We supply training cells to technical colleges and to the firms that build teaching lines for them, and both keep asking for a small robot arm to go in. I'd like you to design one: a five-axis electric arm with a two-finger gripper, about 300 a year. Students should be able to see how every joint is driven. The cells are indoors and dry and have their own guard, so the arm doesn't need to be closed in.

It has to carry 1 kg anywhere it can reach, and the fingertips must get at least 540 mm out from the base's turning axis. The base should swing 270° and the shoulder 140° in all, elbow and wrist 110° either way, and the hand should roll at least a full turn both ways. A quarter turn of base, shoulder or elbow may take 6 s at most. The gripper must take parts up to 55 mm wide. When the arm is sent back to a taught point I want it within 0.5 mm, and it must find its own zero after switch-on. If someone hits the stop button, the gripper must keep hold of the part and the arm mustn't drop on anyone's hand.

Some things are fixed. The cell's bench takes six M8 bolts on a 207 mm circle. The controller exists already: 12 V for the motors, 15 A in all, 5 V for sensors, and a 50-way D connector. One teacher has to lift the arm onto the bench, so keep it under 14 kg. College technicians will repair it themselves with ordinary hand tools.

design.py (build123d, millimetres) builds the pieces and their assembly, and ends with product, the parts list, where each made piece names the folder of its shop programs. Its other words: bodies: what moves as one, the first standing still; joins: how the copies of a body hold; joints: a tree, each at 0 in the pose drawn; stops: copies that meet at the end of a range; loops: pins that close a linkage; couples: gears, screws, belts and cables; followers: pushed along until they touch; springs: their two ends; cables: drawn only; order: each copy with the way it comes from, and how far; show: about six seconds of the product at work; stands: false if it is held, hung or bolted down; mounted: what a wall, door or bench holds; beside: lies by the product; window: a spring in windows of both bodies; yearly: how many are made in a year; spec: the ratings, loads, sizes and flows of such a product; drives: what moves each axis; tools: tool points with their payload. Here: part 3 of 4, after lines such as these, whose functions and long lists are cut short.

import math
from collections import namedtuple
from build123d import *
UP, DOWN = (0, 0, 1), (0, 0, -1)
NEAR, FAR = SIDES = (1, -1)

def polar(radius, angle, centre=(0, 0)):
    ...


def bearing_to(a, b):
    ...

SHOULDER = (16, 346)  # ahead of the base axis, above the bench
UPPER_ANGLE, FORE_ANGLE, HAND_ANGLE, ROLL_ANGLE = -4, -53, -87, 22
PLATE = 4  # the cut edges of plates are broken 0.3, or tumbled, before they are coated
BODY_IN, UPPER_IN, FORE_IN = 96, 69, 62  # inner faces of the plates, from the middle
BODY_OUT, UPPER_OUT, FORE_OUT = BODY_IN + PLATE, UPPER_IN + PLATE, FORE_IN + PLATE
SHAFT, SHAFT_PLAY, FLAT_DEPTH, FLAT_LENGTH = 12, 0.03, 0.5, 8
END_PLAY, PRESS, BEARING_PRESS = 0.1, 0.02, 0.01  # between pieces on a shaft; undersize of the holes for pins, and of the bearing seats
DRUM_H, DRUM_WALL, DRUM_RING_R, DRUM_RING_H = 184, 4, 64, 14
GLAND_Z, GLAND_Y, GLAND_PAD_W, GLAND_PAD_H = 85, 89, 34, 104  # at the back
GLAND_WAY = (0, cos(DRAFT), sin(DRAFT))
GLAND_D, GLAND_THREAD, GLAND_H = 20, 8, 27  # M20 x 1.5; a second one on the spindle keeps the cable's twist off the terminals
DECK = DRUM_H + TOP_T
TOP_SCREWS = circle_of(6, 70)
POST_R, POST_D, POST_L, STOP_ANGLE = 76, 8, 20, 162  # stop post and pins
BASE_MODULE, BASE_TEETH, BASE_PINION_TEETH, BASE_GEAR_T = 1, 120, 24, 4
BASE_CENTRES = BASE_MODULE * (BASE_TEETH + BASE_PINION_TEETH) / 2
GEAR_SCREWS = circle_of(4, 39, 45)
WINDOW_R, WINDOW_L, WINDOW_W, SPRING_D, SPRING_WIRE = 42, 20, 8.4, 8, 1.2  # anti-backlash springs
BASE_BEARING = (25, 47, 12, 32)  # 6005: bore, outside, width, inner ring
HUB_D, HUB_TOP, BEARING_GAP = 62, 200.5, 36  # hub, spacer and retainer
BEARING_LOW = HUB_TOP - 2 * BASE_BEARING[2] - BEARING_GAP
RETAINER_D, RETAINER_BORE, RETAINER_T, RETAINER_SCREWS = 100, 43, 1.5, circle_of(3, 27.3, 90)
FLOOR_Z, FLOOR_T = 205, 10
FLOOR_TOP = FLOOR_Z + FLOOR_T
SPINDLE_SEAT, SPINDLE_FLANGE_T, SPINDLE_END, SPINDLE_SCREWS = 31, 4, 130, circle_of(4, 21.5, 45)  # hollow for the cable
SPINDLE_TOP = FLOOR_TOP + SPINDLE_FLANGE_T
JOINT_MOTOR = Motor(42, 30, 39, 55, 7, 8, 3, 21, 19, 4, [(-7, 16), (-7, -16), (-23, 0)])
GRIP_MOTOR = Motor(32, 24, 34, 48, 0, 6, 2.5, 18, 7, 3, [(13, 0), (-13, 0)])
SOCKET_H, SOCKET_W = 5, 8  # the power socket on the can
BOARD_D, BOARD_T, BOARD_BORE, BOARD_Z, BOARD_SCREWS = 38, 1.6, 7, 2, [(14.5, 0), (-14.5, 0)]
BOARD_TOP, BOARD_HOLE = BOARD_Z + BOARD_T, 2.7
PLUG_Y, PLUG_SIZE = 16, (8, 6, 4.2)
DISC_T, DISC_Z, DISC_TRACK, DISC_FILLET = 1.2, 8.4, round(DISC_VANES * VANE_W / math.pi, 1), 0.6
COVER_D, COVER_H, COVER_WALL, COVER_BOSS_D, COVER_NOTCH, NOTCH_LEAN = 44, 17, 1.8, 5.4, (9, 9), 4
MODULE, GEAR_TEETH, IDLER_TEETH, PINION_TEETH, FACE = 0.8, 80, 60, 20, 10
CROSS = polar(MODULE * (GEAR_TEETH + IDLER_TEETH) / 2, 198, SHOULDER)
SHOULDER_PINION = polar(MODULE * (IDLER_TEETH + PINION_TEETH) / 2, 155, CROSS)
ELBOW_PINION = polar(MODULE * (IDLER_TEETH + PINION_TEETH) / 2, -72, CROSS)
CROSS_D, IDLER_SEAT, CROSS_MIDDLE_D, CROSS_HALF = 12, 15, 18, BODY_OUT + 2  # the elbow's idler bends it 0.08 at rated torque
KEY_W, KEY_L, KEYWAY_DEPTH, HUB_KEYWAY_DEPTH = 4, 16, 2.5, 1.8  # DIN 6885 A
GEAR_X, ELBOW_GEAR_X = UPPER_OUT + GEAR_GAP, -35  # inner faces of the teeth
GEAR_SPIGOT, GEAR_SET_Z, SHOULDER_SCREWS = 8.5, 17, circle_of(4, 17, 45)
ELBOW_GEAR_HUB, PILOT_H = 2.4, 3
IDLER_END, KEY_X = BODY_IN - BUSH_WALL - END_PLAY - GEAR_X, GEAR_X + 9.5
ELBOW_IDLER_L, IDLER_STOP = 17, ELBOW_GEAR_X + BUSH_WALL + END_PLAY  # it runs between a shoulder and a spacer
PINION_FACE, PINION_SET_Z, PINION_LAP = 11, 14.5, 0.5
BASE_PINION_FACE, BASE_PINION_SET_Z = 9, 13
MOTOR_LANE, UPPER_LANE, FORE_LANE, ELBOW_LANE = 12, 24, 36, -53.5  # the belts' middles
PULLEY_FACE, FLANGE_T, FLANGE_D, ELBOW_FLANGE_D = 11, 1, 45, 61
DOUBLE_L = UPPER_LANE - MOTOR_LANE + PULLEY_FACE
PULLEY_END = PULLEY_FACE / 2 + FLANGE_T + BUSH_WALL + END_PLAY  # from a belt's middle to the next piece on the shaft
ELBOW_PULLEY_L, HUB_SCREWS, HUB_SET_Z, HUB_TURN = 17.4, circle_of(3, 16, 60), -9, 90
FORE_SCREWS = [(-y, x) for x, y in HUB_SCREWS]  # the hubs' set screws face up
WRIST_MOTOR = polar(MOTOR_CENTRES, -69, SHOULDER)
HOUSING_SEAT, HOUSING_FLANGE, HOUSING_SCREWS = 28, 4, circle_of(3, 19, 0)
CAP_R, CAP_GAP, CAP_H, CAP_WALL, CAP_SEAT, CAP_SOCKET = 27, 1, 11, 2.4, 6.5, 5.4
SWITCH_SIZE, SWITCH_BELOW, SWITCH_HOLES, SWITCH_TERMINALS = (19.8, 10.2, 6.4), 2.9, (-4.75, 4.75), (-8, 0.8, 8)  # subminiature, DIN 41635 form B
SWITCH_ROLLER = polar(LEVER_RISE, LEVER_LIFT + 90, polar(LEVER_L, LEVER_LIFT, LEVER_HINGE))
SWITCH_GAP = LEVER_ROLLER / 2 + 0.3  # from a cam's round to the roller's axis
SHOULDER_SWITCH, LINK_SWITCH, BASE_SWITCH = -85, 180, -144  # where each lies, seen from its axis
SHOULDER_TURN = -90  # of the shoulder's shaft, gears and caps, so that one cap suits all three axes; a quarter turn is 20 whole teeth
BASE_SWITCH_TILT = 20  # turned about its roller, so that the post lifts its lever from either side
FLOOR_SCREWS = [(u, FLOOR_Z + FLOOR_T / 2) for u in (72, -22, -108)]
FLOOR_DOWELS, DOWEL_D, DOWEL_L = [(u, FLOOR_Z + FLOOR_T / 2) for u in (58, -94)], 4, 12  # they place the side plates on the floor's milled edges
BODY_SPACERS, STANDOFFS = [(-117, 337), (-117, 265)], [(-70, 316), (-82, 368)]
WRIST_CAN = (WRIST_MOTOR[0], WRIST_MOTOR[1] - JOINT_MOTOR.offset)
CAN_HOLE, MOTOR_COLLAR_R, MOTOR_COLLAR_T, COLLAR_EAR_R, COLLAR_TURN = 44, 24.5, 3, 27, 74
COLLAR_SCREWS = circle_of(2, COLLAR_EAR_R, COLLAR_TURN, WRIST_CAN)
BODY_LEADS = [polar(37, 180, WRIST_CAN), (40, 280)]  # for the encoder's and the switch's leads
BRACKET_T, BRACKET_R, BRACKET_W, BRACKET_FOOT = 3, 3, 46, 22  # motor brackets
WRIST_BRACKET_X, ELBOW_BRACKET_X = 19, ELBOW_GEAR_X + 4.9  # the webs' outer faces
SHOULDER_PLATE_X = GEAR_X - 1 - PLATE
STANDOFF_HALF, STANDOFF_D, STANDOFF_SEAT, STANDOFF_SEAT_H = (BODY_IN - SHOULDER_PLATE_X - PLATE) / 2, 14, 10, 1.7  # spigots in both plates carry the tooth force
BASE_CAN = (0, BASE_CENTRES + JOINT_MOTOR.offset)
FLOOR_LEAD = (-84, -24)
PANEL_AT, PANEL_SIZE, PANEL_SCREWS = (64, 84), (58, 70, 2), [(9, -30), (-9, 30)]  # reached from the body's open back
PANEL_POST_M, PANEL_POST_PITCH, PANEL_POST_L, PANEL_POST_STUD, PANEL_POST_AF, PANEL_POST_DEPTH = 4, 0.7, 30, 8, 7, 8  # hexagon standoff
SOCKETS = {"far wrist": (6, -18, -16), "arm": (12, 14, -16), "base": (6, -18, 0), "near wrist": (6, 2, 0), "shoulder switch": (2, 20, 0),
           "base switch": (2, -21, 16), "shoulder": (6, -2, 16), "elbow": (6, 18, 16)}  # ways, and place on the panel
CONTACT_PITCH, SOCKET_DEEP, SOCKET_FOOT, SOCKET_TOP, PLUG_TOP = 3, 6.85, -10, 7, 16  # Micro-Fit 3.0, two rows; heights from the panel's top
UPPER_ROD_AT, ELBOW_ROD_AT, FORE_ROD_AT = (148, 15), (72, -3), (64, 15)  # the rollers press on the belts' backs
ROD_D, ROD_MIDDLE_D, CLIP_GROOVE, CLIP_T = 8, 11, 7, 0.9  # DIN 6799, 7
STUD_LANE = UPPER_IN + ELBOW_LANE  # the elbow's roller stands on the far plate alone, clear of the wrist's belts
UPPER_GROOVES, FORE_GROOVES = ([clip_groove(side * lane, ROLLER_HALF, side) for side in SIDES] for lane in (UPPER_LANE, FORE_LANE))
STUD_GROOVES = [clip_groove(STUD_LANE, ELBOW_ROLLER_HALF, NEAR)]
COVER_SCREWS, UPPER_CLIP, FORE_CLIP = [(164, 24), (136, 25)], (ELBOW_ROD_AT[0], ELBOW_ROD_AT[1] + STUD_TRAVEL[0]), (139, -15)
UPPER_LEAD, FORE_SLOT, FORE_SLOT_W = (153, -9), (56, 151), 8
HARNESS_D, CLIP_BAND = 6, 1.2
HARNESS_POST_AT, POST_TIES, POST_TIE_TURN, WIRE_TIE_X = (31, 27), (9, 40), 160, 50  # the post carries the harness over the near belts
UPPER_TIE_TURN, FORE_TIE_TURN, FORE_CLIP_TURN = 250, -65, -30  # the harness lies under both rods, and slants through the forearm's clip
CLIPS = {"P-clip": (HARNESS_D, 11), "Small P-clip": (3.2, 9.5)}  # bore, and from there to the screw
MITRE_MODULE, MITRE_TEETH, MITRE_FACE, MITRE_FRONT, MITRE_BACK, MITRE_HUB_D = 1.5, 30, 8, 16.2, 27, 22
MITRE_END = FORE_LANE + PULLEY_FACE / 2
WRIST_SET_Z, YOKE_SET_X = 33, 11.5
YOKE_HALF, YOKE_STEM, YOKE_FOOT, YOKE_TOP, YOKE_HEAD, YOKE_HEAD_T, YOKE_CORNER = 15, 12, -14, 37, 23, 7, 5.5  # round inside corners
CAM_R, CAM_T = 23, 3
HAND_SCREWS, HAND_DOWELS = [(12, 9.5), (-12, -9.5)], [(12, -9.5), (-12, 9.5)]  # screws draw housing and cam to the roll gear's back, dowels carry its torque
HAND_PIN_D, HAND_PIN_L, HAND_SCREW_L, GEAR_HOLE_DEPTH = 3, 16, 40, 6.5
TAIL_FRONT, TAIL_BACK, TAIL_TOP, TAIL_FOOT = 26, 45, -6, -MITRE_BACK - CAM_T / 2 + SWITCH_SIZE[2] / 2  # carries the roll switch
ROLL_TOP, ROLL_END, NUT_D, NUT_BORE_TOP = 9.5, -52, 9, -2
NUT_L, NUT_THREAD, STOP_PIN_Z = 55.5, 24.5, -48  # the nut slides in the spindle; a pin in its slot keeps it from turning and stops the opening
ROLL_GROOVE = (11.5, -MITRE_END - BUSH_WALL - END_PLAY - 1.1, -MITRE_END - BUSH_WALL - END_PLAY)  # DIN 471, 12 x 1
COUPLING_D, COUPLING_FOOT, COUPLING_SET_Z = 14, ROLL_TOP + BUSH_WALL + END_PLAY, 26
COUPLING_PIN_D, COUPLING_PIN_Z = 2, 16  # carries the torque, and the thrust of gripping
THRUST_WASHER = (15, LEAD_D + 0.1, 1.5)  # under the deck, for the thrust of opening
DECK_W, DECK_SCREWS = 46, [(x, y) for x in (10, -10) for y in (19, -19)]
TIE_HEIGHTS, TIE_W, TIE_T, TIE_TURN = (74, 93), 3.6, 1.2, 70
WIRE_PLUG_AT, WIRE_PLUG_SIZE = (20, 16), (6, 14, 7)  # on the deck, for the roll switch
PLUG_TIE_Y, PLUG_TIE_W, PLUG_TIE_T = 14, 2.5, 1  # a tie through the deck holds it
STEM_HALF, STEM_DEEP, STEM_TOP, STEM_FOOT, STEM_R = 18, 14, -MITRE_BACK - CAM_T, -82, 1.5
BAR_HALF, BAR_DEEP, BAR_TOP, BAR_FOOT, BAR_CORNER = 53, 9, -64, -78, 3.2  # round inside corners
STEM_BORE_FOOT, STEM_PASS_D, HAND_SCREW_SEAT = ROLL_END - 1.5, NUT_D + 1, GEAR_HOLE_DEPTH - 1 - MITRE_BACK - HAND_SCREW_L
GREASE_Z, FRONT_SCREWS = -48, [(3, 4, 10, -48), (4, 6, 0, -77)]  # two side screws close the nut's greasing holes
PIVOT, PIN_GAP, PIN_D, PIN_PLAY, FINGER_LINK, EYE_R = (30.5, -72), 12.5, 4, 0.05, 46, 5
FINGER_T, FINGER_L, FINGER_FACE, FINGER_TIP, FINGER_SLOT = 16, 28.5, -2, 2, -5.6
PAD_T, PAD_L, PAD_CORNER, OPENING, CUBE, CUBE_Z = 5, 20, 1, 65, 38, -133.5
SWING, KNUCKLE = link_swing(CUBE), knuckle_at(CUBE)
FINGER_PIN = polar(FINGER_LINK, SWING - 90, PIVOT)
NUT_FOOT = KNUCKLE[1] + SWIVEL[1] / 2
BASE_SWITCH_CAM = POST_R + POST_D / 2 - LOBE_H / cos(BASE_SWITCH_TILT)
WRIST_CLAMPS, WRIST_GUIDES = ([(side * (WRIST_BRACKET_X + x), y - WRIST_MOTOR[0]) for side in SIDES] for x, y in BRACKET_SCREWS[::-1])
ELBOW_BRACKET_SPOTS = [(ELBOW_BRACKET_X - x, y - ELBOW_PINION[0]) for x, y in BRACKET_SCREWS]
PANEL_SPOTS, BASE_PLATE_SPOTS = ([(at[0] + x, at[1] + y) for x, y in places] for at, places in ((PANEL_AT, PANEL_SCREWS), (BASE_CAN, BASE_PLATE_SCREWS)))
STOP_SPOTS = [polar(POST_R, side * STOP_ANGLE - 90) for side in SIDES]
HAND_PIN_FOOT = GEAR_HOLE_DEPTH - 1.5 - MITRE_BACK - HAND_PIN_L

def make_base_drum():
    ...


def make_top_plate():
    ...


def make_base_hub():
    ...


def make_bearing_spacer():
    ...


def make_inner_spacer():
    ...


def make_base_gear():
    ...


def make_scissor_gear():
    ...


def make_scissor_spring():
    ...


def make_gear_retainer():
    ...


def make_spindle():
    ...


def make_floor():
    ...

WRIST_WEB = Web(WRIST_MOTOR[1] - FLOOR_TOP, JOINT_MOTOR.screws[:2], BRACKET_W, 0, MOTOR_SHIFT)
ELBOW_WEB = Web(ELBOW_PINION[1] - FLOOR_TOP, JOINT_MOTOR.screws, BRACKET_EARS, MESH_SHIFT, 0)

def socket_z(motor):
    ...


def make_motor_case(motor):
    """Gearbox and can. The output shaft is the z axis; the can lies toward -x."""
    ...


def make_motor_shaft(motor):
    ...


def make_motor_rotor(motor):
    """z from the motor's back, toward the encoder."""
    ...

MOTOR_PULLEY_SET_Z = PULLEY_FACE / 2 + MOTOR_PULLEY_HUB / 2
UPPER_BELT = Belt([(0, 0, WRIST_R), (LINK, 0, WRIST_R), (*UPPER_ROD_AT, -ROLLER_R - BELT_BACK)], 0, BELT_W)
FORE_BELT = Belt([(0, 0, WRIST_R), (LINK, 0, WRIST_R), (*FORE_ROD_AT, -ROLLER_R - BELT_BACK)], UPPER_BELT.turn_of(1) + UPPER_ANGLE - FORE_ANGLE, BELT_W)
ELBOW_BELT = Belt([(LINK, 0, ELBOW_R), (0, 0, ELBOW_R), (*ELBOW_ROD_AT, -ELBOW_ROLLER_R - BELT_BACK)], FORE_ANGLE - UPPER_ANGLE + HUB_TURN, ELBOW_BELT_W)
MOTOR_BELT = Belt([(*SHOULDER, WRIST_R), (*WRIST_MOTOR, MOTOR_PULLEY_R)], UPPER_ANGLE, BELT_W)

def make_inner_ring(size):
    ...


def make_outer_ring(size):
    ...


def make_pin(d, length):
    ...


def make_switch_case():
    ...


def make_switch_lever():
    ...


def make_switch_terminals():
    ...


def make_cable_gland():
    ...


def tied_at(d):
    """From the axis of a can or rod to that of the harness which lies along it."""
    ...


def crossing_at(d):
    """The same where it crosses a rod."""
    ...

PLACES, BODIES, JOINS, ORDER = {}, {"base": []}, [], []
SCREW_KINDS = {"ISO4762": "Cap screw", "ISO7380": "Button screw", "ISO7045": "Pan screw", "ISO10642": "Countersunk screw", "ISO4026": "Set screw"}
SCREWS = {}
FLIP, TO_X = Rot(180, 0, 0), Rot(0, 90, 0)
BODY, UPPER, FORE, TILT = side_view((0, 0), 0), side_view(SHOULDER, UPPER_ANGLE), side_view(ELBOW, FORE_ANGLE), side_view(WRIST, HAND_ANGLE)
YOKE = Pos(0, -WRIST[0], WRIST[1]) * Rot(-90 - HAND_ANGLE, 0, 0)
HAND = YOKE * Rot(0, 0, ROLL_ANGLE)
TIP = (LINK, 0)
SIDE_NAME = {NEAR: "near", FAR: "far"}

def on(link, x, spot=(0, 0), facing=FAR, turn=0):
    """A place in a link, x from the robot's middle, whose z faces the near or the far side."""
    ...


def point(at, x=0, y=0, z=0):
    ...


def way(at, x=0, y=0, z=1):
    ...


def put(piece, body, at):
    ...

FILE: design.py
def step(names, start=None, travel=40, **more):
    names = [names] if isinstance(names, str) else names
    return {"put": names, **({"from": list(start), "travel": travel} if start else {}), **more}


def group(name, *steps):
    ORDER.append({"group": name, "steps": list(steps)})
    return "@" + name


def screws(standard, d, length, body, places):
    piece = f"{SCREW_KINDS[standard]} M{d}x{length}"
    SCREWS[piece] = (standard, d, length)
    return step([put(piece, body, at) for at in places], way(places[0]), length + 2)


def spots(at, places):
    return [at * Pos(*spot) for spot in places]


def set_screw(d, length, body, at, radius, z, deep=0):
    """A set screw along x of a place, its tip at that radius."""
    return {**screws("ISO4026", d, length, body, [at * Pos(radius + length, 0, z) * TO_X]), "travel": length + deep + 2}


def pressed(piece, body, at, into, travel=12):
    name = put(piece, body, at)
    JOINS.append([name, into, "press"])
    return step(name, way(at), travel)


def meshing(centre, teeth, turn, other, other_teeth):
    """The turn at which a second gear fits the first."""
    line = bearing_to(centre, other)
    return line + 180 + (180 + (line - turn) * teeth) / other_teeth


def flanged_end(body, at, wheel, flange="Pulley flange"):
    """A belt flange on a pulley's end, held by the bush that is pressed in through it."""
    return step(put(flange, body, at), way(at), 5), pressed("Bush 12", body, at * Pos(0, 0, FLANGE_T), wheel)


UNITS = {}


def gearmotor(name, kind, size, body, at, shaft_body, shaft_turn, lead_turn=0, cover="Encoder cover"):
    """A motor with board and disc. Gives its steps, and those of its cover."""
    back = at * Pos(-size.offset, 0, -size.gear_l - size.can_l) * FLIP * Rot(0, 0, lead_turn)
    case, shaft, rotor = put(kind, body, at), put(f"{kind} shaft", shaft_body, at * Rot(0, 0, shaft_turn)), put(f"{kind} rotor", f"{name} rotor", back)
    board, socket = put("Encoder board", body, back * Pos(0, 0, BOARD_Z)), put("Encoder socket", body, back * Pos(0, PLUG_Y, BOARD_TOP))
    barrier = put("Light barrier", body, back * Pos(0, -DISC_TRACK, BOARD_TOP))
    JOINS.extend([part, board, "solder"] for part in (socket, barrier))
    UNITS[name] = dict(case=case, shaft=shaft, rotor=rotor, at=at, back=back, size=size, body=body)
    loaded = group(f"{name} board", step(board), step([socket, barrier], way(back), 5))
    disc, ring = pressed("Encoder disc", f"{name} rotor", back * Pos(0, 0, DISC_Z), rotor), put("Hub ring", f"{name} rotor", back * Pos(0, 0, DISC_Z + DISC_T + 0.5))
    JOINS.append([ring, *disc["put"], "clamp"])
    steps = [step([case, shaft, rotor]), step(loaded, way(back), 20), disc, step(ring, way(back), 8)]
    return steps, [step(put(cover, body, back), way(back), 20), screws("ISO7045", 2.5, 20, body, spots(back * Pos(0, 0, COVER_H), BOARD_SCREWS))]


SWITCHES = {}


def home_switch(name, body, cam, radius, tilt=0):
    """A switch whose roller faces a cam's round; cam is the place of the cam's axis, with +y pointing away from the switch."""
    at = cam * Pos(0, -radius - SWITCH_GAP) * Rot(0, 0, -tilt) * Pos(-SWITCH_ROLLER[0], -SWITCH_ROLLER[1])
    parts = [put("Home switch", body, at), put("Home switch lever", f"{name} switch", at), put("Home switch terminals", body, at)]
    SWITCHES[name] = dict(at=at, body=body, lever=parts[1])
    return step(parts, way(at), 10), screws("ISO7045", 2, 10, body, [at * Pos(x, 0, SWITCH_SIZE[2]) for x in SWITCH_HOLES])

def plate_with_bearing(piece, link, body, shaft_body, inside, side, spot):
    """A side plate with the bearing for the next shaft. Gives the plate and its steps."""
    plate = put(piece, body, on(link, side * inside + PLATE * (side == NEAR)))
    at = on(link, side * (inside + PLATE), spot, side)
    housing, rings = put("Bearing housing", body, at), [put("Joint bearing outer ring", body, at * Pos(0, 0, -PLATE)), put("Joint bearing inner ring", shaft_body, at * Pos(0, 0, -PLATE))]
    JOINS.append([rings[0], housing, "press"])
    unit = group(f"{body} bearing {SIDE_NAME[side]}", step(housing), step(rings, way(at, z=-1), 10))
    return plate, [step(plate), step(unit, way(at), 10), screws("ISO7380", 3, 8, body, spots(at * Pos(0, 0, HOUSING_FLANGE), HOUSING_SCREWS))]


def caps(link, body, outside, flat, shaft):
    """The caps on a shaft's ends, whose flats lie at that angle; the near one's lobe trips the home switch."""
    places = [on(link, side * (outside + CAP_GAP), facing=side, turn=flat + 180) for side in SIDES]
    return [s for at in places for s in (pressed("Cam cap", body, at, shaft, 15), screws("ISO7380", 5, 12, body, [at * Pos(0, 0, CAP_SEAT + CAP_WALL)]))]


def tie_rod(piece, body, at, rollers, grooves):
    """A rod with its rollers (piece, body, lane) and their clips."""
    rod = put(piece, body, at)
    steps = [step(rod), *[step(put(kind, own, at * Pos(0, 0, lane)), way(at, z=math.copysign(1, lane)), 60) for kind, own, lane in rollers]]
    for _, start, _ in grooves:
        clip = put("E-clip 7", body, at * Pos(0, 0, start + 0.05))
        JOINS.append([clip, rod, "snap"])
        steps.append(step(clip, way(at, -1, 0, 0), 12))
    return group(piece.lower(), *steps)


def tied(piece, body, places, *held):
    names = [put(piece, body, at) for at in places]
    JOINS.extend([name, other, "tie"] for name in names for other in held)
    return step(names, in_place="tied")


def double_pulley(body, link, spot, lane, side, turn):
    at = on(link, side * (lane - PULLEY_FACE / 2), spot, side, turn)
    wheel = put("Double pulley", body, at)
    return group(body, step(wheel), *flanged_end(body, at * FLIP, wheel), *flanged_end(body, at * Pos(0, 0, DOUBLE_L), wheel))


def p_clip(piece, link, body, inside, spot, turn):
    at = on(link, inside, spot, FAR, turn)
    return [screws("ISO7380", 4, 10, body, [on(link, inside + PLATE, spot, NEAR)]), step(put(piece, body, at * Pos(-CLIPS[piece][1], 0)), way(at), 10), step(put("Nut M4", body, at * Pos(0, 0, 2 * CLIP_BAND)), way(at), 6)]


def grommets(link, body, outside, side, holes, plate):
    names = [put("Grommet", body, on(link, side * outside, hole, side)) for hole in holes]
    JOINS.extend([name, plate, "snap"] for name in names)
    return step(names, (side, 0, 0), 8)


def mitre_gear(body, at):
    gear = put("Mitre gear", body, at)
    return gear, [step(gear), pressed("Bush 12", body, at * Pos(0, 0, MITRE_FRONT) * FLIP, gear)]


def side_gear(side):
    body, at = f"{SIDE_NAME[side]} side gear", on(FORE, 0, TIP, side, FORE_BELT.turn_of(1))
    gear, steps = mitre_gear(body, on(TILT, 0, facing=side, turn=180 / MITRE_TEETH - side * ROLL_ANGLE))
    return group(body, *steps, step(put("Wrist pulley", body, at), way(at), 20), set_screw(4, 6, body, at, MITRE_HUB_D / 2, WRIST_SET_Z, 4), *flanged_end(body, at * Pos(0, 0, MITRE_END), gear))


def finger(side):
    """Crank, outer link and finger of one side."""
    name, plane = SIDE_NAME[side], HAND * Rot(0, 0, 90 - 90 * side) * Rot(90, 0, 0)
    outer_pivot, outer_pin = (PIVOT[0] + PIN_GAP, PIVOT[1]), (FINGER_PIN[0] + PIN_GAP, FINGER_PIN[1])
    crank, link = put("Finger crank", f"{name} crank", plane * Pos(*PIVOT) * Rot(0, 0, SWING)), put("Finger link", f"{name} link", plane * Pos(*outer_pivot) * Rot(0, 0, SWING))
    jaw = put("Finger", f"{name} finger", plane * Pos(*FINGER_PIN))
    pad = put("Finger pad", f"{name} finger", plane * Pos(FINGER_PIN[0] + FINGER_FACE, FINGER_PIN[1] - FINGER_L + PAD_L / 2) * Rot(0, -90, 0) * Rot(0, 0, 90))
    JOINS.append([pad, jaw, "glue"])
    UNITS[f"{name} finger"] = plane
    pin = lambda piece, body, spot, length, into: pressed(piece, body, plane * Pos(*spot, -length / 2), into, length + 2)
    return [step(crank, way(plane, 1, 0, 0), 50), pin("Pin 4x18", "hand", PIVOT, 2 * BAR_DEEP, "Gripper housing-1"), step(link, way(plane, 0, -1, 0), 20), pin("Pin 4x18", "hand", outer_pivot, 2 * BAR_DEEP, "Gripper housing-1"),
            step(group(f"{name} finger", step(jaw), step(pad, way(plane, -1, 0, 0), 5)), way(plane, 0, -1, 0), 20), *[pin("Pin 4x16", f"{name} finger", spot, FINGER_T, jaw) for spot in (FINGER_PIN, outer_pin)]]


def gripper_steps(spindle):
    """Nut and stop pin go into the spindle; the housing closes over them."""
    up, down = way(YOKE), way(YOKE, z=-1)
    housing = put("Gripper housing", "hand", HAND)
    stem = group(
        "gripper housing", step(housing), *[pressed("Pin 3x16", "hand", at, housing) for at in spots(HAND * Pos(0, 0, HAND_PIN_FOOT), HAND_DOWELS)], step(put("Roll cam", "hand", HAND * Pos(0, 0, STEM_TOP)), up, 10),
        *[screws("ISO4762", 4, 6, "hand", [HAND * Rot(0, 0, turn) * Pos(STEM_HALF, 0, GREASE_Z) * TO_X]) for turn in (0, 180)],
        *[screws("ISO7380", size, length, "hand", [HAND * Pos(x, -STEM_DEEP, z) * Rot(90, 0, 0)]) for size, length, x, z in FRONT_SCREWS],
    )
    return [
        step(put("Lead nut", "nut", YOKE * Pos(0, 0, NUT_FOOT)), down, 45), pressed("Pin 3x12", "yoke", YOKE * Pos(-SHAFT / 2, 0, STOP_PIN_Z) * TO_X, spindle, 14),
        step(stem, down, 60), {**screws("ISO4762", 3, HAND_SCREW_L, "hand", [at * FLIP for at in spots(HAND * Pos(0, 0, HAND_SCREW_SEAT), HAND_SCREWS)]), "travel": 65},
        step(put("Crosshead", "crosshead", HAND * Pos(0, 0, KNUCKLE[1]) * Rot(90, 0, 0)), down, 25), step(put("Swivel screw", "nut", YOKE * Pos(0, 0, NUT_FOOT) * FLIP), down, 25), *finger(NEAR), *finger(FAR),
    ]


def wrist_unit():
    up, down, shaft_at = way(YOKE), way(YOKE, z=-1), YOKE * Rot(0, 0, -90) * Rot(-90, 0, 0)
    spindle = put("Roll spindle", "yoke", YOKE)
    spindle_unit = group("roll spindle", step(spindle), pressed("Bush 6", "yoke", YOKE * Pos(0, 0, ROLL_TOP), spindle))
    gear, steps = mitre_gear("hand", HAND * FLIP)
    roll_gear = group("roll gear", *steps, pressed("Bush 12", "hand", HAND * Pos(0, 0, -MITRE_END) * FLIP, gear))
    screw_at = YOKE * Rot(0, 0, -90)
    lead, ring = put("Lead screw", "lead screw", screw_at), put("Circlip 12", "yoke", YOKE * Pos(0, 0, ROLL_GROOVE[1] + 0.05))
    JOINS.append([ring, spindle, "snap"])
    lead_unit = group("lead screw", step(lead), step(put("Coupling", "lead screw", screw_at), up, 15), pressed("Coupling pin", "lead screw", screw_at * Pos(COUPLING_D / 2, 0, COUPLING_PIN_Z) * TO_X, lead, 16))
    motor_at, deck_at = YOKE * Pos(0, 0, YOKE_TOP + PLATE) * FLIP, YOKE * Pos(0, 0, YOKE_TOP)
    steps, cover = gearmotor("grip", "Gripper motor", GRIP_MOTOR, "yoke", motor_at, "lead screw", 90, 180, "Encoder box")
    deck, plug = put("Motor deck", "yoke", deck_at), put("Wire plug", "yoke", WIRE_PLUG)
    motor = group("gripper motor", *steps, step(deck, down, 25), screws("ISO10642", 3, 8, "yoke", spots(deck_at * FLIP, GRIP_MOTOR.screws)))
    return group(
        "wrist", step(put("Yoke", "yoke", YOKE)), step(spindle_unit, down), step(put("Wrist shaft", "yoke", shaft_at), (1, 0, 0), 100), set_screw(3, 6, "yoke", shaft_at, SHAFT / 2 - FLAT_DEPTH, YOKE_SET_X),
        step(roll_gear, down), step(ring, down, 10), step(lead_unit, up, 75), step(put("Thrust washer", "yoke", deck_at * Pos(0, 0, -THRUST_WASHER[2])), up, 5), step(motor, up, 25),
        set_screw(3, 4, "lead screw", screw_at, GRIP_MOTOR.flat, COUPLING_SET_Z, 16),
        screws("ISO4762", 3, 10, "yoke", spots(deck_at * Pos(0, 0, PLATE), DECK_SCREWS)), step(plug, way(YOKE, 1, 0, 0), 10),
        tied("Plug tie", "yoke", [deck_at * Pos(WIRE_PLUG_AT[0], PLUG_TIE_Y)], deck, plug), *cover,
        tied("Cable tie", "yoke", [YOKE * Pos(0, 0, z) * Rot(0, 0, TIE_TURN) for z in TIE_HEIGHTS], UNITS["grip"]["case"]),
        *gripper_steps(spindle), *home_switch("roll", "yoke", YOKE * Pos(0, 0, TAIL_FOOT) * FLIP, CAM_R),
        *[s for side in SIDES for s in (step(side_gear(side), (side, 0, 0), 65), step(put("Wrist spacer", "yoke", on(FORE, side * (FORE_LANE + PULLEY_END), TIP, side)), (side, 0, 0)))],
    )


WIRE_PLUG = YOKE * Pos(*WIRE_PLUG_AT, YOKE_TOP + PLATE)
ELBOW_WHEEL_TURN = UPPER_ANGLE + ELBOW_BELT.turn_of(1)
CROSS_TURN = meshing(SHOULDER, GEAR_TEETH, UPPER_ANGLE, CROSS, IDLER_TEETH)
IDLER_TURN = meshing(SHOULDER, GEAR_TEETH, ELBOW_WHEEL_TURN, CROSS, IDLER_TEETH)


def hung(piece, body, link, lanes):
    """Endless belts, looped over pulleys that are not yet on their shafts."""
    return step([put(piece, body, on(link, lane)) for lane in lanes], in_place="wound")


def wrist_drive():
    """The wrist, its four loose pulleys and its six belts, laid out to go onto the shafts together."""
    steps = [step(wrist_unit())]
    for name, spot, lane, turn, spacer, spacer_body, piece, body, link, belt_lane in (
        ("elbow", TIP, UPPER_LANE, UPPER_BELT.turn_of(1), "Long spacer", "elbow spacer", "Forearm belt", "forearm", FORE, FORE_LANE),
        ("shoulder", (0, 0), MOTOR_LANE, 0, "Short spacer", "upper arm", "Upper belt", "upper arm", UPPER, UPPER_LANE),
    ):
        steps += [step(put(spacer, spacer_body, on(UPPER, PULLEY_END - lane, spot, NEAR)), (1, 0, 0), 20),
                  *[step(double_pulley(f"{SIDE_NAME[side]} {name} pulley", UPPER, spot, lane, side, turn), (side, 0, 0), 20) for side in SIDES], hung(piece, body, link, (belt_lane, -belt_lane))]
    return group("wrist drive", *steps, hung("Motor belt", "body", BODY, (MOTOR_LANE, -MOTOR_LANE)))


def elbow_drive():
    at = on(BODY, ELBOW_GEAR_X, SHOULDER, FAR, ELBOW_WHEEL_TURN)
    gear, pulley = put("Elbow gear", "elbow wheel", at), put("Elbow pulley", "elbow wheel", at * Pos(0, 0, FACE))
    return group("elbow drive", step(gear), step(pulley, way(at), 10), screws("ISO7380", 4, 20, "elbow wheel", spots(at * FLIP, HUB_SCREWS)), pressed("Bush 12", "elbow wheel", at * Pos(0, 0, -ELBOW_GEAR_HUB) * FLIP, gear),
                 *flanged_end("elbow wheel", at * Pos(0, 0, FACE + ELBOW_PULLEY_L), pulley, "Elbow flange"), hung("Elbow belt", "upper arm", UPPER, [ELBOW_LANE]))


def arm_unit():
    """Both links are stacked from the far side; their near plates close them once all belts are on."""
    upper, fore, hubs = {}, {}, {side: on(FORE, side * FORE_IN, facing=side, turn=HUB_TURN) for side in SIDES}
    for side in SIDES:
        plate, steps = plate_with_bearing("Upper arm plate", UPPER, "upper arm", "forearm", UPPER_IN, side, TIP)
        steps += [grommets(UPPER, "upper arm", UPPER_OUT, NEAR, [UPPER_LEAD], plate)] if side == NEAR else []
        upper[side] = [*steps, step(put("Shoulder gear", "upper arm", on(UPPER, side * UPPER_OUT, facing=side, turn=SHOULDER_TURN)), (side, 0, 0), 12),
                       screws("ISO7380", 4, 12, "upper arm", [on(UPPER, side * UPPER_IN, spot, -side) for spot in SHOULDER_SCREWS])]
        fore[side] = [*plate_with_bearing("Forearm plate", FORE, "forearm", "yoke", FORE_IN, side, TIP)[1], step(put("Forearm hub" if side == NEAR else "Forearm pulley", "forearm", hubs[side]), (-side, 0, 0), 12),
                      screws("ISO7380", 4, 12, "forearm", [on(FORE, side * FORE_OUT, spot, side) for spot in FORE_SCREWS])]
    on_upper = lambda side, *places: screws("ISO7380", 4, 12, "upper arm", [on(UPPER, side * UPPER_OUT, spot, side) for spot in places])
    on_fore = lambda side: screws("ISO7380", 4, 12, "forearm", [on(FORE, side * FORE_OUT, FORE_ROD_AT, side)])
    lock_gear = lambda side: set_screw(4, 6, "upper arm", on(UPPER, side * UPPER_OUT, facing=side, turn=SHOULDER_TURN), SHAFT / 2 - FLAT_DEPTH, GEAR_SET_Z)
    lock_hub = lambda side: set_screw(5, 16, "forearm", hubs[side], SHAFT / 2 - FLAT_DEPTH, HUB_SET_Z, 7)
    shoulder_shaft, elbow_shaft = put("Shoulder shaft", "upper arm", on(UPPER, 0, facing=NEAR, turn=SHOULDER_TURN)), put("Elbow shaft", "forearm", on(FORE, 0, facing=NEAR, turn=HUB_TURN))
    far_fore = group("far forearm plate", *fore[FAR], step(elbow_shaft, (1, 0, 0), 50), lock_hub(FAR))
    near_fore = group("near forearm plate", *fore[NEAR], *p_clip("P-clip", FORE, "forearm", FORE_IN, FORE_CLIP, FORE_CLIP_TURN), *home_switch("pitch", "forearm", on(FORE, FORE_OUT, TIP, NEAR, LINK_SWITCH - 90), CAP_R))
    post = put("Harness post", "upper arm", on(UPPER, UPPER_IN, HARNESS_POST_AT))
    near_upper = group("near upper plate", *upper[NEAR], step(post, (-1, 0, 0), 5), on_upper(NEAR, HARNESS_POST_AT), *p_clip("Small P-clip", UPPER, "upper arm", UPPER_IN, UPPER_CLIP, -90),
                       *home_switch("elbow", "upper arm", on(UPPER, UPPER_OUT, TIP, NEAR, LINK_SWITCH - 90), CAP_R),
                       screws("ISO7380", 3, 4, "upper arm", [on(UPPER, UPPER_OUT, spot, NEAR) for spot in COVER_SCREWS]))
    stud = tie_rod("Roller stud", "upper arm", on(UPPER, -UPPER_IN, ELBOW_ROD_AT, NEAR), [("Elbow roller", "elbow roller", STUD_LANE)], STUD_GROOVES)
    upper_rod = tie_rod("Upper tie rod", "upper arm", on(UPPER, 0, UPPER_ROD_AT, NEAR), [("Belt roller", f"{SIDE_NAME[side]} upper roller", side * UPPER_LANE) for side in SIDES], UPPER_GROOVES)
    fore_rod = tie_rod("Forearm tie rod", "forearm", on(FORE, 0, FORE_ROD_AT, NEAR), [("Belt roller", f"{SIDE_NAME[side]} forearm roller", side * FORE_LANE) for side in SIDES], FORE_GROOVES)
    slide_on = lambda names: step(names, (1, 0, 0), 190)
    return group(
        "arm", *upper[FAR], step(shoulder_shaft, (1, 0, 0), 50), lock_gear(FAR), step(far_fore, (1, 0, 0), 25), slide_on(elbow_drive()), step(stud, way(UPPER, 0, -1, 0), 60), on_upper(FAR, ELBOW_ROD_AT),
        slide_on(wrist_drive()), slide_on(put("Long spacer", "upper arm", on(UPPER, UPPER_LANE + PULLEY_END, facing=NEAR))),
        step(upper_rod, path=[way(UPPER, 0, 7, 0), [150, 0, 0]]), on_upper(FAR, UPPER_ROD_AT), step(fore_rod, way(FORE, 0, 1, 0), 40), on_fore(FAR),
        step(near_fore, (1, 0, 0), 50), on_fore(NEAR), lock_hub(NEAR), *caps(TILT, "yoke", FORE_OUT, 90, "Wrist shaft-1"),
        step(near_upper, (1, 0, 0), 80), on_upper(NEAR, UPPER_ROD_AT), lock_gear(NEAR), *caps(FORE, "forearm", UPPER_OUT, HUB_TURN, elbow_shaft),
        tied("Wire tie", "forearm", [on(FORE, WIRE_TIE_X, FORE_ROD_AT, turn=FORE_TIE_TURN)], "Forearm tie rod-1"),
        tied("Rod tie", "upper arm", [on(UPPER, 0, UPPER_ROD_AT, turn=UPPER_TIE_TURN)], "Upper tie rod-1"),
        tied("Post tie", "upper arm", [on(UPPER, x, HARNESS_POST_AT, turn=POST_TIE_TURN) for x in POST_TIES], post),
    )


PINION_FOOT = DECK + 0.5
GLAND = Plane((0, GLAND_Y, GLAND_Z), x_dir=(1, 0, 0), z_dir=GLAND_WAY).location
PLUG = Pos(-70, 215, 0) * Rot(0, 0, 195)
PANEL = Pos(*PANEL_AT, FLOOR_TOP + PANEL_POST_L + PANEL_SIZE[2])
PANEL_CLIP = PANEL * Pos(*PANEL_SCREWS[0]) * Rot(0, 0, 180) * Pos(-CLIPS["P-clip"][1], 0)


def base_steps():
    top, hub = put("Top plate", "base", Pos(0, 0, DRUM_H)), put("Base hub", "base", Location())
    bearing = lambda z: step([put("Base bearing outer ring", "base", Pos(0, 0, z)), put("Base bearing inner ring", "body", Pos(0, 0, z))], UP, 70)
    deck = group(
        "deck", step(top), step(hub, DOWN, 25), step(put("Base gear", "base", Pos(0, 0, DECK)), UP, 15), screws("ISO10642", 4, 20, "base", spots(Pos(0, 0, DECK + BASE_GEAR_T), GEAR_SCREWS)),
        bearing(BEARING_LOW), *[step(put(piece, body, Pos(0, 0, BEARING_LOW + BASE_BEARING[2])), UP, 60) for piece, body in (("Bearing spacer", "base"), ("Inner spacer", "body"))], bearing(HUB_TOP - BASE_BEARING[2]),
        step(put("Scissor gear", "scissor", Pos(0, 0, DECK + BASE_GEAR_T + END_PLAY)), UP, 15),
        step([put("Scissor spring", "base", Rot(0, 0, turn) * Pos(WINDOW_R, WINDOW_L / 2, (DECK + HUB_TOP) / 2) * Rot(90, 0, 0)) for turn in (0, 180)], UP, 15),
        step(put("Gear retainer", "base", Pos(0, 0, HUB_TOP)), UP, 10), screws("ISO7380", 3, 8, "base", spots(Pos(0, 0, HUB_TOP + RETAINER_T), RETAINER_SCREWS)), pressed("Pin 8x20", "base", Pos(0, -POST_R, DRUM_H), top),
    )
    return [step(put("Base drum", "base", Location())), step(put("Cable gland", "base", GLAND), GLAND_WAY, 12), step(deck, UP, 60), screws("ISO10642", 5, 20, "base", spots(Pos(0, 0, DECK), TOP_SCREWS))]


def geared_motor(name, at, turn, mount, piece, pinion_at, set_z, set_length, lead_turn=0):
    """A main motor with its cover, what it is mounted on, and its pinion."""
    steps, cover = gearmotor(name, "Main motor", JOINT_MOTOR, "body", at, f"{name} pinion", turn, lead_turn)
    UNITS[name]["pinion"] = put(piece, f"{name} pinion", pinion_at)
    return group(f"{name} motor", *steps, *cover, *mount, step(UNITS[name]["pinion"], way(at), 20), set_screw(3, set_length, f"{name} pinion", pinion_at, JOINT_MOTOR.flat, set_z))


def bracket(piece, at, motor_at, web):
    """The steps that fix a motor to its bracket."""
    return [step(put(piece, "body", at), way(motor_at), 25), screws("ISO7380", 4, 10, "body", spots(motor_at * Pos(0, 0, BRACKET_T), web.screws))]


def wrist_motor(side, start, travel):
    """Gives its steps, and those of its cover, which goes on after the side plate."""
    name, at, turn, k = f"{SIDE_NAME[side]} wrist", on(BODY, side * (WRIST_BRACKET_X + BRACKET_T), WRIST_MOTOR, -side, 90), MOTOR_BELT.turn_of(1), SIDES.index(side)
    motor, cover = gearmotor(name, "Wrist motor", JOINT_MOTOR, "body", at, f"{name} pulley", side * (turn - 90), 90 + 90 * side)
    mount = bracket("Wrist motor bracket", Pos(side * WRIST_BRACKET_X, -WRIST_MOTOR[0], FLOOR_TOP) * Rot(0, 0, 90 - 90 * side), at, WRIST_WEB)
    pulley_at = on(BODY, side * MOTOR_LANE, WRIST_MOTOR, -side, turn)
    pulley = [step(put("Motor pulley", f"{name} pulley", pulley_at), way(at), 20), set_screw(3, 4, f"{name} pulley", pulley_at, JOINT_MOTOR.flat, MOTOR_PULLEY_SET_Z)]
    return [step(group(f"{name} motor", *motor, *mount, *pulley), start, travel), step(put("Guide screw", "body", Pos(*WRIST_GUIDES[k], FLOOR_TOP)), UP, 12),
            screws("ISO4762", 4, 10, "body", [Pos(*WRIST_CLAMPS[k], FLOOR_TOP + BRACKET_T)])], cover


def socket_at(name):
    return PANEL * Pos(*SOCKETS[name][1:])


def socket_panel():
    panel = put("Socket panel", "body", PANEL * Pos(0, 0, -PANEL_SIZE[2]))
    connectors = [put(f"Connector {ways}", "body", socket_at(name)) for name, (ways, *_) in SOCKETS.items()]
    JOINS.extend([connector, panel, "snap"] for connector in connectors)
    return [step([put("Panel post", "body", Pos(*spot, FLOOR_TOP)) for spot in PANEL_SPOTS], UP, 10), step(group("socket panel", step(panel), step(connectors, UP, 15)), UP, 20),
            step(put("P-clip", "body", PANEL_CLIP), UP, 20), screws("ISO7380", 4, 10, "body", [PANEL * Pos(*PANEL_SCREWS[0], 2 * CLIP_BAND)]), screws("ISO7380", 4, 8, "body", [PANEL * Pos(*PANEL_SCREWS[1])])]


def floor_steps():
    """The floor with the spindle, the sockets and the elbow's motor."""
    floor = put("Floor", "body", Pos(0, 0, FLOOR_Z))
    at, turn = on(BODY, ELBOW_BRACKET_X, ELBOW_PINION, FAR, 90), meshing(CROSS, IDLER_TEETH, IDLER_TURN, ELBOW_PINION, PINION_TEETH)
    mount = bracket("Elbow motor bracket", Pos(ELBOW_BRACKET_X, -ELBOW_PINION[0], FLOOR_TOP) * Rot(0, 0, 180), at, ELBOW_WEB)
    motor = geared_motor("elbow", at, turn - 90, mount, "Motor pinion", on(BODY, ELBOW_GEAR_X + PINION_LAP, ELBOW_PINION, FAR, turn), PINION_SET_Z, 4, 180)
    return [
        step(floor), *[pressed("Pin 4x12", "body", on(BODY, side * (BODY_OUT - DOWEL_L), spot, side), floor) for side in SIDES for spot in FLOOR_DOWELS],
        *[pressed("Pin 8x20", "body", Pos(*spot, FLOOR_TOP - POST_L), floor, 22) for spot in STOP_SPOTS],
        step(put("Spindle", "body", Location()), UP, 90), screws("ISO4762", 5, 12, "body", spots(Pos(0, 0, SPINDLE_TOP), SPINDLE_SCREWS)), step(put("Cable gland", "body", Pos(0, 0, SPINDLE_TOP)), UP, 12),
        *home_switch("base", "body", Pos(0, 0, FLOOR_Z) * Rot(0, 0, BASE_SWITCH - 90) * FLIP, BASE_SWITCH_CAM, BASE_SWITCH_TILT), *socket_panel(),
        step(motor, UP), screws("ISO4762", 4, 10, "body", spots(Pos(0, 0, FLOOR_TOP + BRACKET_T), ELBOW_BRACKET_SPOTS)),
    ]


def base_motor():
    """It goes in from above, with the body on its bearings and the setting pin in the split gear."""
    turn, at = meshing((0, 0), BASE_TEETH, 0, (0, BASE_CENTRES), BASE_PINION_TEETH), Pos(0, BASE_CENTRES, FLOOR_TOP) * Rot(0, 0, -90) * FLIP
    mount = [step(put("Base motor plate", "body", Pos(*BASE_CAN, FLOOR_TOP - PLATE)), DOWN, 25), screws("ISO10642", 4, 10, "body", spots(at * Pos(0, 0, PLATE), JOINT_MOTOR.screws))]
    return [step(geared_motor("base", at, -90 - turn, mount, "Base pinion", Pos(0, BASE_CENTRES, PINION_FOOT) * Rot(0, 0, turn), BASE_PINION_SET_Z, 6), UP, 30),
            screws("ISO4762", 4, 10, "body", spots(Pos(0, 0, FLOOR_TOP), BASE_PLATE_SPOTS))]


def shoulder_motor():
    at, turn = on(BODY, SHOULDER_PLATE_X, SHOULDER_PINION, NEAR), meshing(CROSS, IDLER_TEETH, CROSS_TURN, SHOULDER_PINION, PINION_TEETH)
    mount = group("shoulder mount", step(put("Shoulder motor plate", "body", on(BODY, SHOULDER_PLATE_X + PLATE))), step([put("Motor standoff", "body", on(BODY, BODY_IN - STANDOFF_HALF, spot, NEAR)) for spot in STANDOFFS], (1, 0, 0), 5),
                  screws("ISO4762", 5, 12, "body", [on(BODY, SHOULDER_PLATE_X, spot, FAR) for spot in STANDOFFS]))
    steps = [step(mount, way(at), 25), screws("ISO7380", 4, 12, "body", spots(at * Pos(0, 0, PLATE), JOINT_MOTOR.screws))]
    motor = geared_motor("shoulder", at, -turn, steps, "Motor pinion", on(BODY, GEAR_X - PINION_LAP, SHOULDER_PINION, NEAR, turn), PINION_SET_Z, 4)
    return [step(motor, path=[[-STANDOFF_SEAT_H, 0, 0], way(BODY, *polar(3, bearing_to(CROSS, SHOULDER_PINION)), 0), [0, 0, 70]]), screws("ISO7380", 5, 12, "body", [on(BODY, BODY_OUT, spot, NEAR) for spot in STANDOFFS])]


def cross_gear(side):
    at = on(BODY, side * GEAR_X, CROSS, side, CROSS_TURN)
    return step(put("Cross gear", "cross shaft", at), way(at), 30)


def cross_shaft():
    shaft_at, idler_at = on(BODY, 0, CROSS, NEAR, CROSS_TURN), on(BODY, ELBOW_GEAR_X, CROSS, FAR, IDLER_TURN)
    shaft, idler = put("Cross shaft", "cross shaft", shaft_at), put("Elbow idler", "elbow idler", idler_at)
    bushed = group("elbow idler", step(idler), *[pressed("Bush 15", "elbow idler", at, idler) for at in (idler_at * FLIP, idler_at * Pos(0, 0, ELBOW_IDLER_L))])
    keys = [put("Key", "cross shaft", shaft_at * Pos(CROSS_D / 2 - KEYWAY_DEPTH, 0, side * KEY_X) * TO_X) for side in SIDES]
    return group("cross shaft", step(shaft), step(bushed, (-1, 0, 0), 70), step(put("Idler spacer", "cross shaft", shaft_at * Pos(0, 0, -GEAR_X)), (-1, 0, 0), 55), step(keys, way(shaft_at, 1, 0, 0), 6), cross_gear(FAR))


def body_unit():
    floor, plates, covers = floor_steps(), {}, {}
    far_motor, covers[FAR] = wrist_motor(FAR, UP, 40)
    near_motor, covers[NEAR] = wrist_motor(NEAR, (1, 0, 0), 90)  # its pulley slides into the hanging belt
    for side, piece, leads in ((NEAR, "Side plate", BODY_LEADS), (FAR, "Far side plate", BODY_LEADS[:1])):
        plate, fitted = plate_with_bearing(piece, BODY, "body", "upper arm", BODY_IN, side, SHOULDER)
        plates[side] = [*fitted, pressed("Short bush 12", "body", on(BODY, side * BODY_IN, CROSS, -side), plate), grommets(BODY, "body", BODY_OUT, side, leads, plate)]
    far = group("far side plate", *plates[FAR], step(cross_shaft(), (1, 0, 0), 15), step([put("Body spacer", "body", on(BODY, 0, spot, NEAR)) for spot in BODY_SPACERS], (1, 0, 0), 10),
                screws("ISO7380", 4, 12, "body", [on(BODY, -BODY_OUT, spot, FAR) for spot in BODY_SPACERS]))
    near = group("near side plate", *plates[NEAR], *home_switch("shoulder", "body", on(BODY, BODY_OUT, SHOULDER, NEAR, SHOULDER_SWITCH - 90), CAP_R))
    fasten = lambda side: [screws("ISO7380", 4, 16, "body", [on(BODY, side * BODY_OUT, spot, side) for spot in FLOOR_SCREWS]),
                           step(put("Motor collar", "body", on(BODY, side * BODY_OUT + MOTOR_COLLAR_T * (side == NEAR), WRIST_CAN)), (side, 0, 0), 25),
                           screws("ISO7380", 3, 8, "body", [on(BODY, side * (BODY_OUT + MOTOR_COLLAR_T), spot, side) for spot in COLLAR_SCREWS]), *covers[side]]
    return [
        step(group("floor", *floor, *far_motor), UP, 90), step(put("Locknut", "body", Pos(0, 0, BEARING_LOW)), DOWN, 15), *base_motor(), step(far, (-1, 0, 0), 210), *fasten(FAR),
        step(arm_unit(), path=[[18, 0, 0], [0, -60, 110]]), *near_motor, cross_gear(NEAR),
        step(near, (1, 0, 0), 30), *fasten(NEAR), screws("ISO7380", 4, 12, "body", [on(BODY, BODY_OUT, spot, NEAR) for spot in BODY_SPACERS]), *shoulder_motor(), *caps(UPPER, "upper arm", BODY_OUT, SHOULDER_TURN, "Shoulder shaft-1"),
    ]


MAIN_STEPS = [*base_steps(), *body_unit(), step(put("Plug", "base", PLUG), UP), step(put("Cube", "cube", Pos(*point(HAND, 0, 0, CUBE_Z)[:2], CUBE / 2) * Rot(0, 0, ROLL_ANGLE)), way(Rot(0, 0, ROLL_ANGLE), 0, -1, 0))]


# ---------------------------------------------------------------- wiring
def lead(d, finish, *route):
    return {"d": d, "finish": finish, "through": [list(stop) for stop in route]}


def run(body, *points):
    return [(body, list(spot)) for spot in points]


def along(body, link, *points):
    """Stops in a link, each (along it, above it, from the robot's middle)."""
    return [(body, point(link, u, v, -x)) for u, v, x in points]


def end(body, at, spot, heading):
    return body, point(at, *spot), way(at, *heading)


def plugged(name, x, y=0):
    """Enters the top of a plug on the panel."""
    return end("body", socket_at(name), (x, y, PLUG_TOP), DOWN)


def tail(name):
    """The cores for one socket, from the end of the trunk's sheath along the floor."""
    x, y, _ = point(socket_at(name))
    return lead(3, "grey plastic", ARCH[-1], *run("body", (2 * ARCH_R - 1, 9, 227), ((2 * ARCH_R + x) / 2 + math.copysign(5, x - 73), 38, 221), (x, y - 20, 222), (x, y - 5, 227)), end("body", socket_at(name), (0, 0, SOCKET_FOOT), UP))


def power_end(name, side):
    """Leaves a motor's power socket sideways."""
    unit = UNITS[name]
    size = unit["size"]
    return end(unit["body"], unit["at"], (size.can_d / 2 + SOCKET_H / 2 - size.offset, side * SOCKET_W / 2, socket_z(size)), (0, side, 0))


def encoder_end(name, x=0):
    """Leaves an encoder's socket through the notch in its cover."""
    unit = UNITS[name]
    return [end(unit["body"], unit["back"], (x, y, BOARD_TOP + PLUG_SIZE[2] / 2), (0, 1, 0)) for y in (PLUG_Y + PLUG_SIZE[1] / 2, COVER_D / 2 + 2)]


def switch_leads(name, route):
    """Two wires, from the common and the open contact; route gives each one's way from its offset."""
    unit = SWITCHES[name]
    return [lead(WIRE_D, "black plastic", end(unit["body"], unit["at"], (x, -SWITCH_BELOW - 6, SWITCH_SIZE[2] / 2), (0, -1, 0)), *route(side * WIRE_D / 2)) for side, x in zip((-1, 1), SWITCH_TERMINALS)]


def through(body, link, spot, outside, side, shift=0):
    """Passes inward through a hole in a plate."""
    return [(body, point(link, spot[0], spot[1] + shift, -side * x), [-side, 0, 0]) for x in (outside, outside - PLATE)]


def on_yoke(*points):
    return [("yoke", point(YOKE, *spot)) for spot in points]


def in_harness(branch, contact):
    """The rest of a wire's way: inside the sleeve from where it enters, and on to its contact in the arm's plug."""
    x, y = CONTACT_PITCH * (contact // 2 - 2.5), CONTACT_PITCH * (contact % 2 - 0.5)
    return [*HARNESS[HARNESS.index(branch):], *[("body", point(socket_at("arm"), *spot)) for spot in ((x / 2 + 3, -6, PLUG_TOP - 3), (x, y - 4, PLUG_TOP + 6))], plugged("arm", x, y)]

def in_clip(body, link, inside, spot, shift):
    bore, reach = CLIPS["Small P-clip"]
    return end(body, link, (spot[0], spot[1] + reach + shift, bore / 2 + CLIP_BAND - inside), (-1, 0, 0))


def at_rod(body, link, spot, turn, d, x):
    """Through the tie at that angle from a tie rod, x from the robot's middle, where the rod is d across."""
    return end(body, link, (*polar(crossing_at(d), turn, spot), -x), (*polar(1, turn - 90), 0))


def at_wire_plug(x, side):
    return end("yoke", WIRE_PLUG, (x, side * WIRE_PLUG_SIZE[1] / 2, WIRE_PLUG_SIZE[2] / 2), (0, -1, 0))


WIRE_D, TIED, ON_POST = 1.4, polar(tied_at(GRIP_MOTOR.can_d), TIE_TURN), polar(tied_at(ROD_D), POST_TIE_TURN, HARNESS_POST_AT)
FORE_CLIP_BORE = on(FORE, FORE_IN, FORE_CLIP, FAR, FORE_CLIP_TURN) * Pos(-CLIPS["P-clip"][1], 0, HARNESS_D / 2 + CLIP_BAND)
GRIP_BRANCH, ROLL_BRANCH = on_yoke((*TIED, 102), (*TIED, 80))
PITCH_BRANCH, = along("forearm", FORE, (125, 25, 54))
ELBOW_BRANCH, = along("upper arm", UPPER, (15, 24, 55))
HARNESS = [  # it stays outside every belt's loop, and runs along the forearm's near plate, beside the swing of the gripper's motor
    GRIP_BRANCH, end("yoke", YOKE, (*TIED, TIE_HEIGHTS[1]), DOWN), ROLL_BRANCH, end("yoke", YOKE, (*TIED, TIE_HEIGHTS[0]), DOWN),
    *along("forearm", FORE, (169, 5, 6), (182, -22, 4), (184, -52, 7), (170, -76, 16), (146, -83, 32), (126, -69, 47), (119, -42, 56)),  # a loop under the near belt for the pitch
    *[end("forearm", FORE_CLIP_BORE, (0, y, 0), (0, 1, 0)) for y in (-5, 5)], *along("forearm", FORE, (135, 12, 57)), PITCH_BRANCH, *along("forearm", FORE, (106, 27, 51), (85, 17, 50)),
    at_rod("forearm", FORE, FORE_ROD_AT, FORE_TIE_TURN, ROD_D, WIRE_TIE_X),
    *along("forearm", FORE, (48, -13, 53), (42, -42, 55), (43, -69, 46)), *along("upper arm", UPPER, (183, -85, 22), (177, -68, -1), (175, -39, -8), (166, -12, -4)),  # and one back to the middle for the elbow
    at_rod("upper arm", UPPER, UPPER_ROD_AT, UPPER_TIE_TURN, ROD_MIDDLE_D, 0),
    *along("upper arm", UPPER, (122, 13, -3), (100, 19, -10), (70, 24, -18), (46, 28, -18), (30, 29, -8)), *[end("upper arm", UPPER, (*ON_POST, -x), DOWN) for x in POST_TIES], ELBOW_BRANCH,
    *along("upper arm", UPPER, (-5, 13, 58)), *run("body", (55, 3, 338), (55, -2, 318), (66, -6, 297), (82, 2, 276), (84, 22, 256)), *[end("body", PANEL_CLIP, (0, y, HARNESS_D / 2 + CLIP_BAND), (0, -1, 0)) for y in (5, -5)],
]
OVER_FLOOR, ARCH_R = [(-62, -21, 236), (0, -22, 233), (38, -15, 238), (44, 16, 240), (42, 42, 252)], 35
ARCH = [end("body", Pos(ARCH_R, 0, SPINDLE_TOP + GLAND_H) * Rot(0, turn, 0), (-ARCH_R, 0, 0), UP) for turn in range(0, 181, 30)]
TRUNK = [
    end("base", PLUG, (0, 0, 10), (-1, 0, 0)), *run("base", (20, 238, 7), (130, 255, 6), (250, 245, 6), (345, 210, 6), (380, 140, 6), (330, 85, 6), (250, 82, 6), (165, 118, 6), (105, 165, 10), (48, 180, 36), (10, 158, 74)),
    *[end("base", GLAND, (0, 0, z), DOWN) for z in (GLAND_H + 3, -GLAND_THREAD)],
    *run("base", (-14, 42, 81), (-42, 0, 67), (-38, -45, 49), (5, -68, 36), (60, -38, 27), (66, 20, 17), (25, 51, 19)), *run("body", (-11, 45, 38), (-22, 22, 67), (-6, 3, 104)),  # one loose turn in the drum takes the base's swing
    ("body", [0, 0, SPINDLE_END], UP), *ARCH,
]
CABLES = [
    lead(11, "#9a9a92 plastic", *TRUNK),
    lead(11.6, "black plastic", *ARCH),  # a sleeve over its end
    *map(tail, SOCKETS),
    lead(3.5, "black plastic", power_end("base", -1), *run("body", (24, 59, 284), (39, 74, 283)), plugged("base", -3)),
    lead(2.5, "grey plastic", *encoder_end("base"), *run("body", (43, 82, 296)), plugged("base", 1.5)),
    lead(3.5, "black plastic", power_end("shoulder", 1), *run("body", (10, 52, 322), (33, 62, 309), (54, 88, 292)), plugged("shoulder", -3)),
    lead(2.5, "grey plastic", *encoder_end("shoulder"), *run("body", (-17, 86, 380), (-10, 104, 362), (18, 105, 322), (55, 103, 292)), plugged("shoulder", 1.5)),
    lead(3.5, "black plastic", power_end("elbow", 1), *run("body", (42, 50, 314), (62, 76, 303), (76, 96, 284)), plugged("elbow", -3)),
    lead(2.5, "grey plastic", *encoder_end("elbow"), *run("body", (70, 68, 293), (82, 91, 286)), plugged("elbow", 1.5)),
    lead(3.5, "black plastic", power_end("near wrist", 1), *run("body", (88, -30, 264), (88, -8, 248), (80, 20, 240), (62, 40, 248), (58, 56, 270), (61, 74, 280)), plugged("near wrist", -3)),
    lead(2.5, "black plastic", *encoder_end("near wrist"), *through("body", BODY, BODY_LEADS[0], BODY_OUT, NEAR), *run("body", (86, -8, 242), (81, 20, 236), (66, 41, 246), (62, 56, 268), (65, 75, 277)), plugged("near wrist", 1.5)),
    lead(3.5, "black plastic", power_end("far wrist", -1), *run("body", (-86, -32, 263), (-76, -22, 246), *OVER_FLOOR, (42, 56, 277)), plugged("far wrist", -3)),
    lead(2.5, "black plastic", *encoder_end("far wrist"), *through("body", BODY, BODY_LEADS[0], BODY_OUT, FAR), *run("body", *[(x + 4 * (x > 0), y + 4 * (x <= 0), z) for x, y, z in OVER_FLOOR], (47, 57, 274)), plugged("far wrist", 1.5)),
    *switch_leads("base", lambda s: [*run("body", (-86 - 3 * s, -74.5 + 4.5 * s, 200), (-92 - s, -60, 199), (-87 + s, -38, 199)), ("body", [FLOOR_LEAD[0] + s, FLOOR_LEAD[1], FLOOR_Z + 4], UP),
                                     *run("body", (-79 + s, -23, 226 - s), *[(x - 4 * (x > 0), y - 3.5 * (x <= 0), z - s) for x, y, z in OVER_FLOOR], (33 + s, 66, 268), (38 + s, 92, 274)), plugged("base switch", 0, 2 * s)]),
    *switch_leads("shoulder", lambda s: [*along("body", BODY, (35, 283.5 + s, 107.5)), *through("body", BODY, BODY_LEADS[1], BODY_OUT, NEAR, s), *run("body", (89, -28, 279 + s), (91, 20, 268 + s), (91, 58, 270 + s), (87 + s, 78, 274)), plugged("shoulder switch", 0, 2 * s)]),
    lead(HARNESS_D, "black plastic", *HARNESS),  # the sleeve of the twelve wires below
    *switch_leads("elbow", lambda s: [*along("upper arm", UPPER, (157, -10 + s, 79)), *through("upper arm", UPPER, UPPER_LEAD, UPPER_OUT, NEAR, s), *along("upper arm", UPPER, (144, -7 + s, 62), (100, -4 + s, 65)),
                                      in_clip("upper arm", UPPER, UPPER_IN, UPPER_CLIP, s), *along("upper arm", UPPER, (62, s - 3, 66), (48, 6 + s, 60), (30, 17 + s, 55)), *in_harness(ELBOW_BRANCH, s > 0)]),
    *switch_leads("pitch", lambda s: [*along("forearm", FORE, (158, s - 2, 70), (151, s, 66), (147, s + 1, 61), (142, s + 7, 58), (136, s + 18, 56)), *in_harness(PITCH_BRANCH, 2 + (s > 0))]),
    *switch_leads("roll", lambda s: [*on_yoke((s, 58, -20), (6 + s, 54, 6), (18 + s, 38, 38)), at_wire_plug(2 * s, 1)]),
    *[lead(WIRE_D, "black plastic", at_wire_plug(x, -1), *on_yoke((22 + x, 1, 50), (22 + x, 3, 64), (21 + x, 7, 79), (15 + x, 15, 87)), *in_harness(ROLL_BRANCH, contact)) for x, contact in ((-WIRE_D, 4), (WIRE_D, 5))],
    *[lead(1.6, colour, end("yoke", YOKE, (19.5 + x, SOCKET_W / 2, 106), (0, 1, 0)), *on_yoke((18 + x, 10, 106), (12 + x, 17, 106)), *in_harness(GRIP_BRANCH, contact)) for colour, x, contact in (("red plastic", -1, 10), ("black plastic", 1, 11))],
    *[lead(1.2, colour, *encoder_end("grip", x), *on_yoke((8, -33 + x, 121 + x), (25, -27, 123 + 2 * x), (31 - x, -8, 119 + x), (25, 9, 112), (13, 19, 109)), *in_harness(GRIP_BRANCH, contact))
      for contact, (colour, x) in enumerate((("yellow plastic", -2.1), ("green plastic", -0.7), ("brown plastic", 0.7), ("yellow plastic", 2.1)), 6)],
]

if __name__ == "__main__":
    copies = lambda name, piece: [at * piece for at in PLACES[name]]
    assembly = Compound(children=[
        *copies("Top plate", make_top_plate()),  # Top plate
        *copies("Base hub", make_base_hub()),  # Base hub
        *copies("Base gear", make_base_gear()),  # Base gear
        *copies("Base bearing outer ring", make_outer_ring(BASE_BEARING)),  # Base bearing outer ring
        *copies("Base bearing inner ring", make_inner_ring(BASE_BEARING)),  # Base bearing inner ring
        *copies("Bearing spacer", make_bearing_spacer()),  # Bearing spacer
        *copies("Inner spacer", make_inner_spacer()),  # Inner spacer
        *copies("Scissor gear", make_scissor_gear()),  # Scissor gear
        *copies("Scissor spring", make_scissor_spring()),  # Scissor spring
        *copies("Gear retainer", make_gear_retainer()),  # Gear retainer
        *copies("Pin 8x20", make_pin(POST_D, POST_L)),  # Pin 8x20
        *copies("Base drum", make_base_drum()),  # Base drum
        *copies("Cable gland", make_cable_gland()),  # Cable gland
        *copies("Floor", make_floor()),  # Floor
        *copies("Spindle", make_spindle()),  # Spindle
        *copies("Home switch", make_switch_case()),  # Home switch
        *copies("Home switch lever", make_switch_lever()),  # Home switch lever
        *copies("Home switch terminals", make_switch_terminals()),  # Home switch terminals
        *copies("Main motor", make_motor_case(JOINT_MOTOR)),  # Main motor
        *copies("Main motor shaft", make_motor_shaft(JOINT_MOTOR)),  # Main motor shaft
        *copies("Main motor rotor", make_motor_rotor(JOINT_MOTOR)),  # Main motor rotor
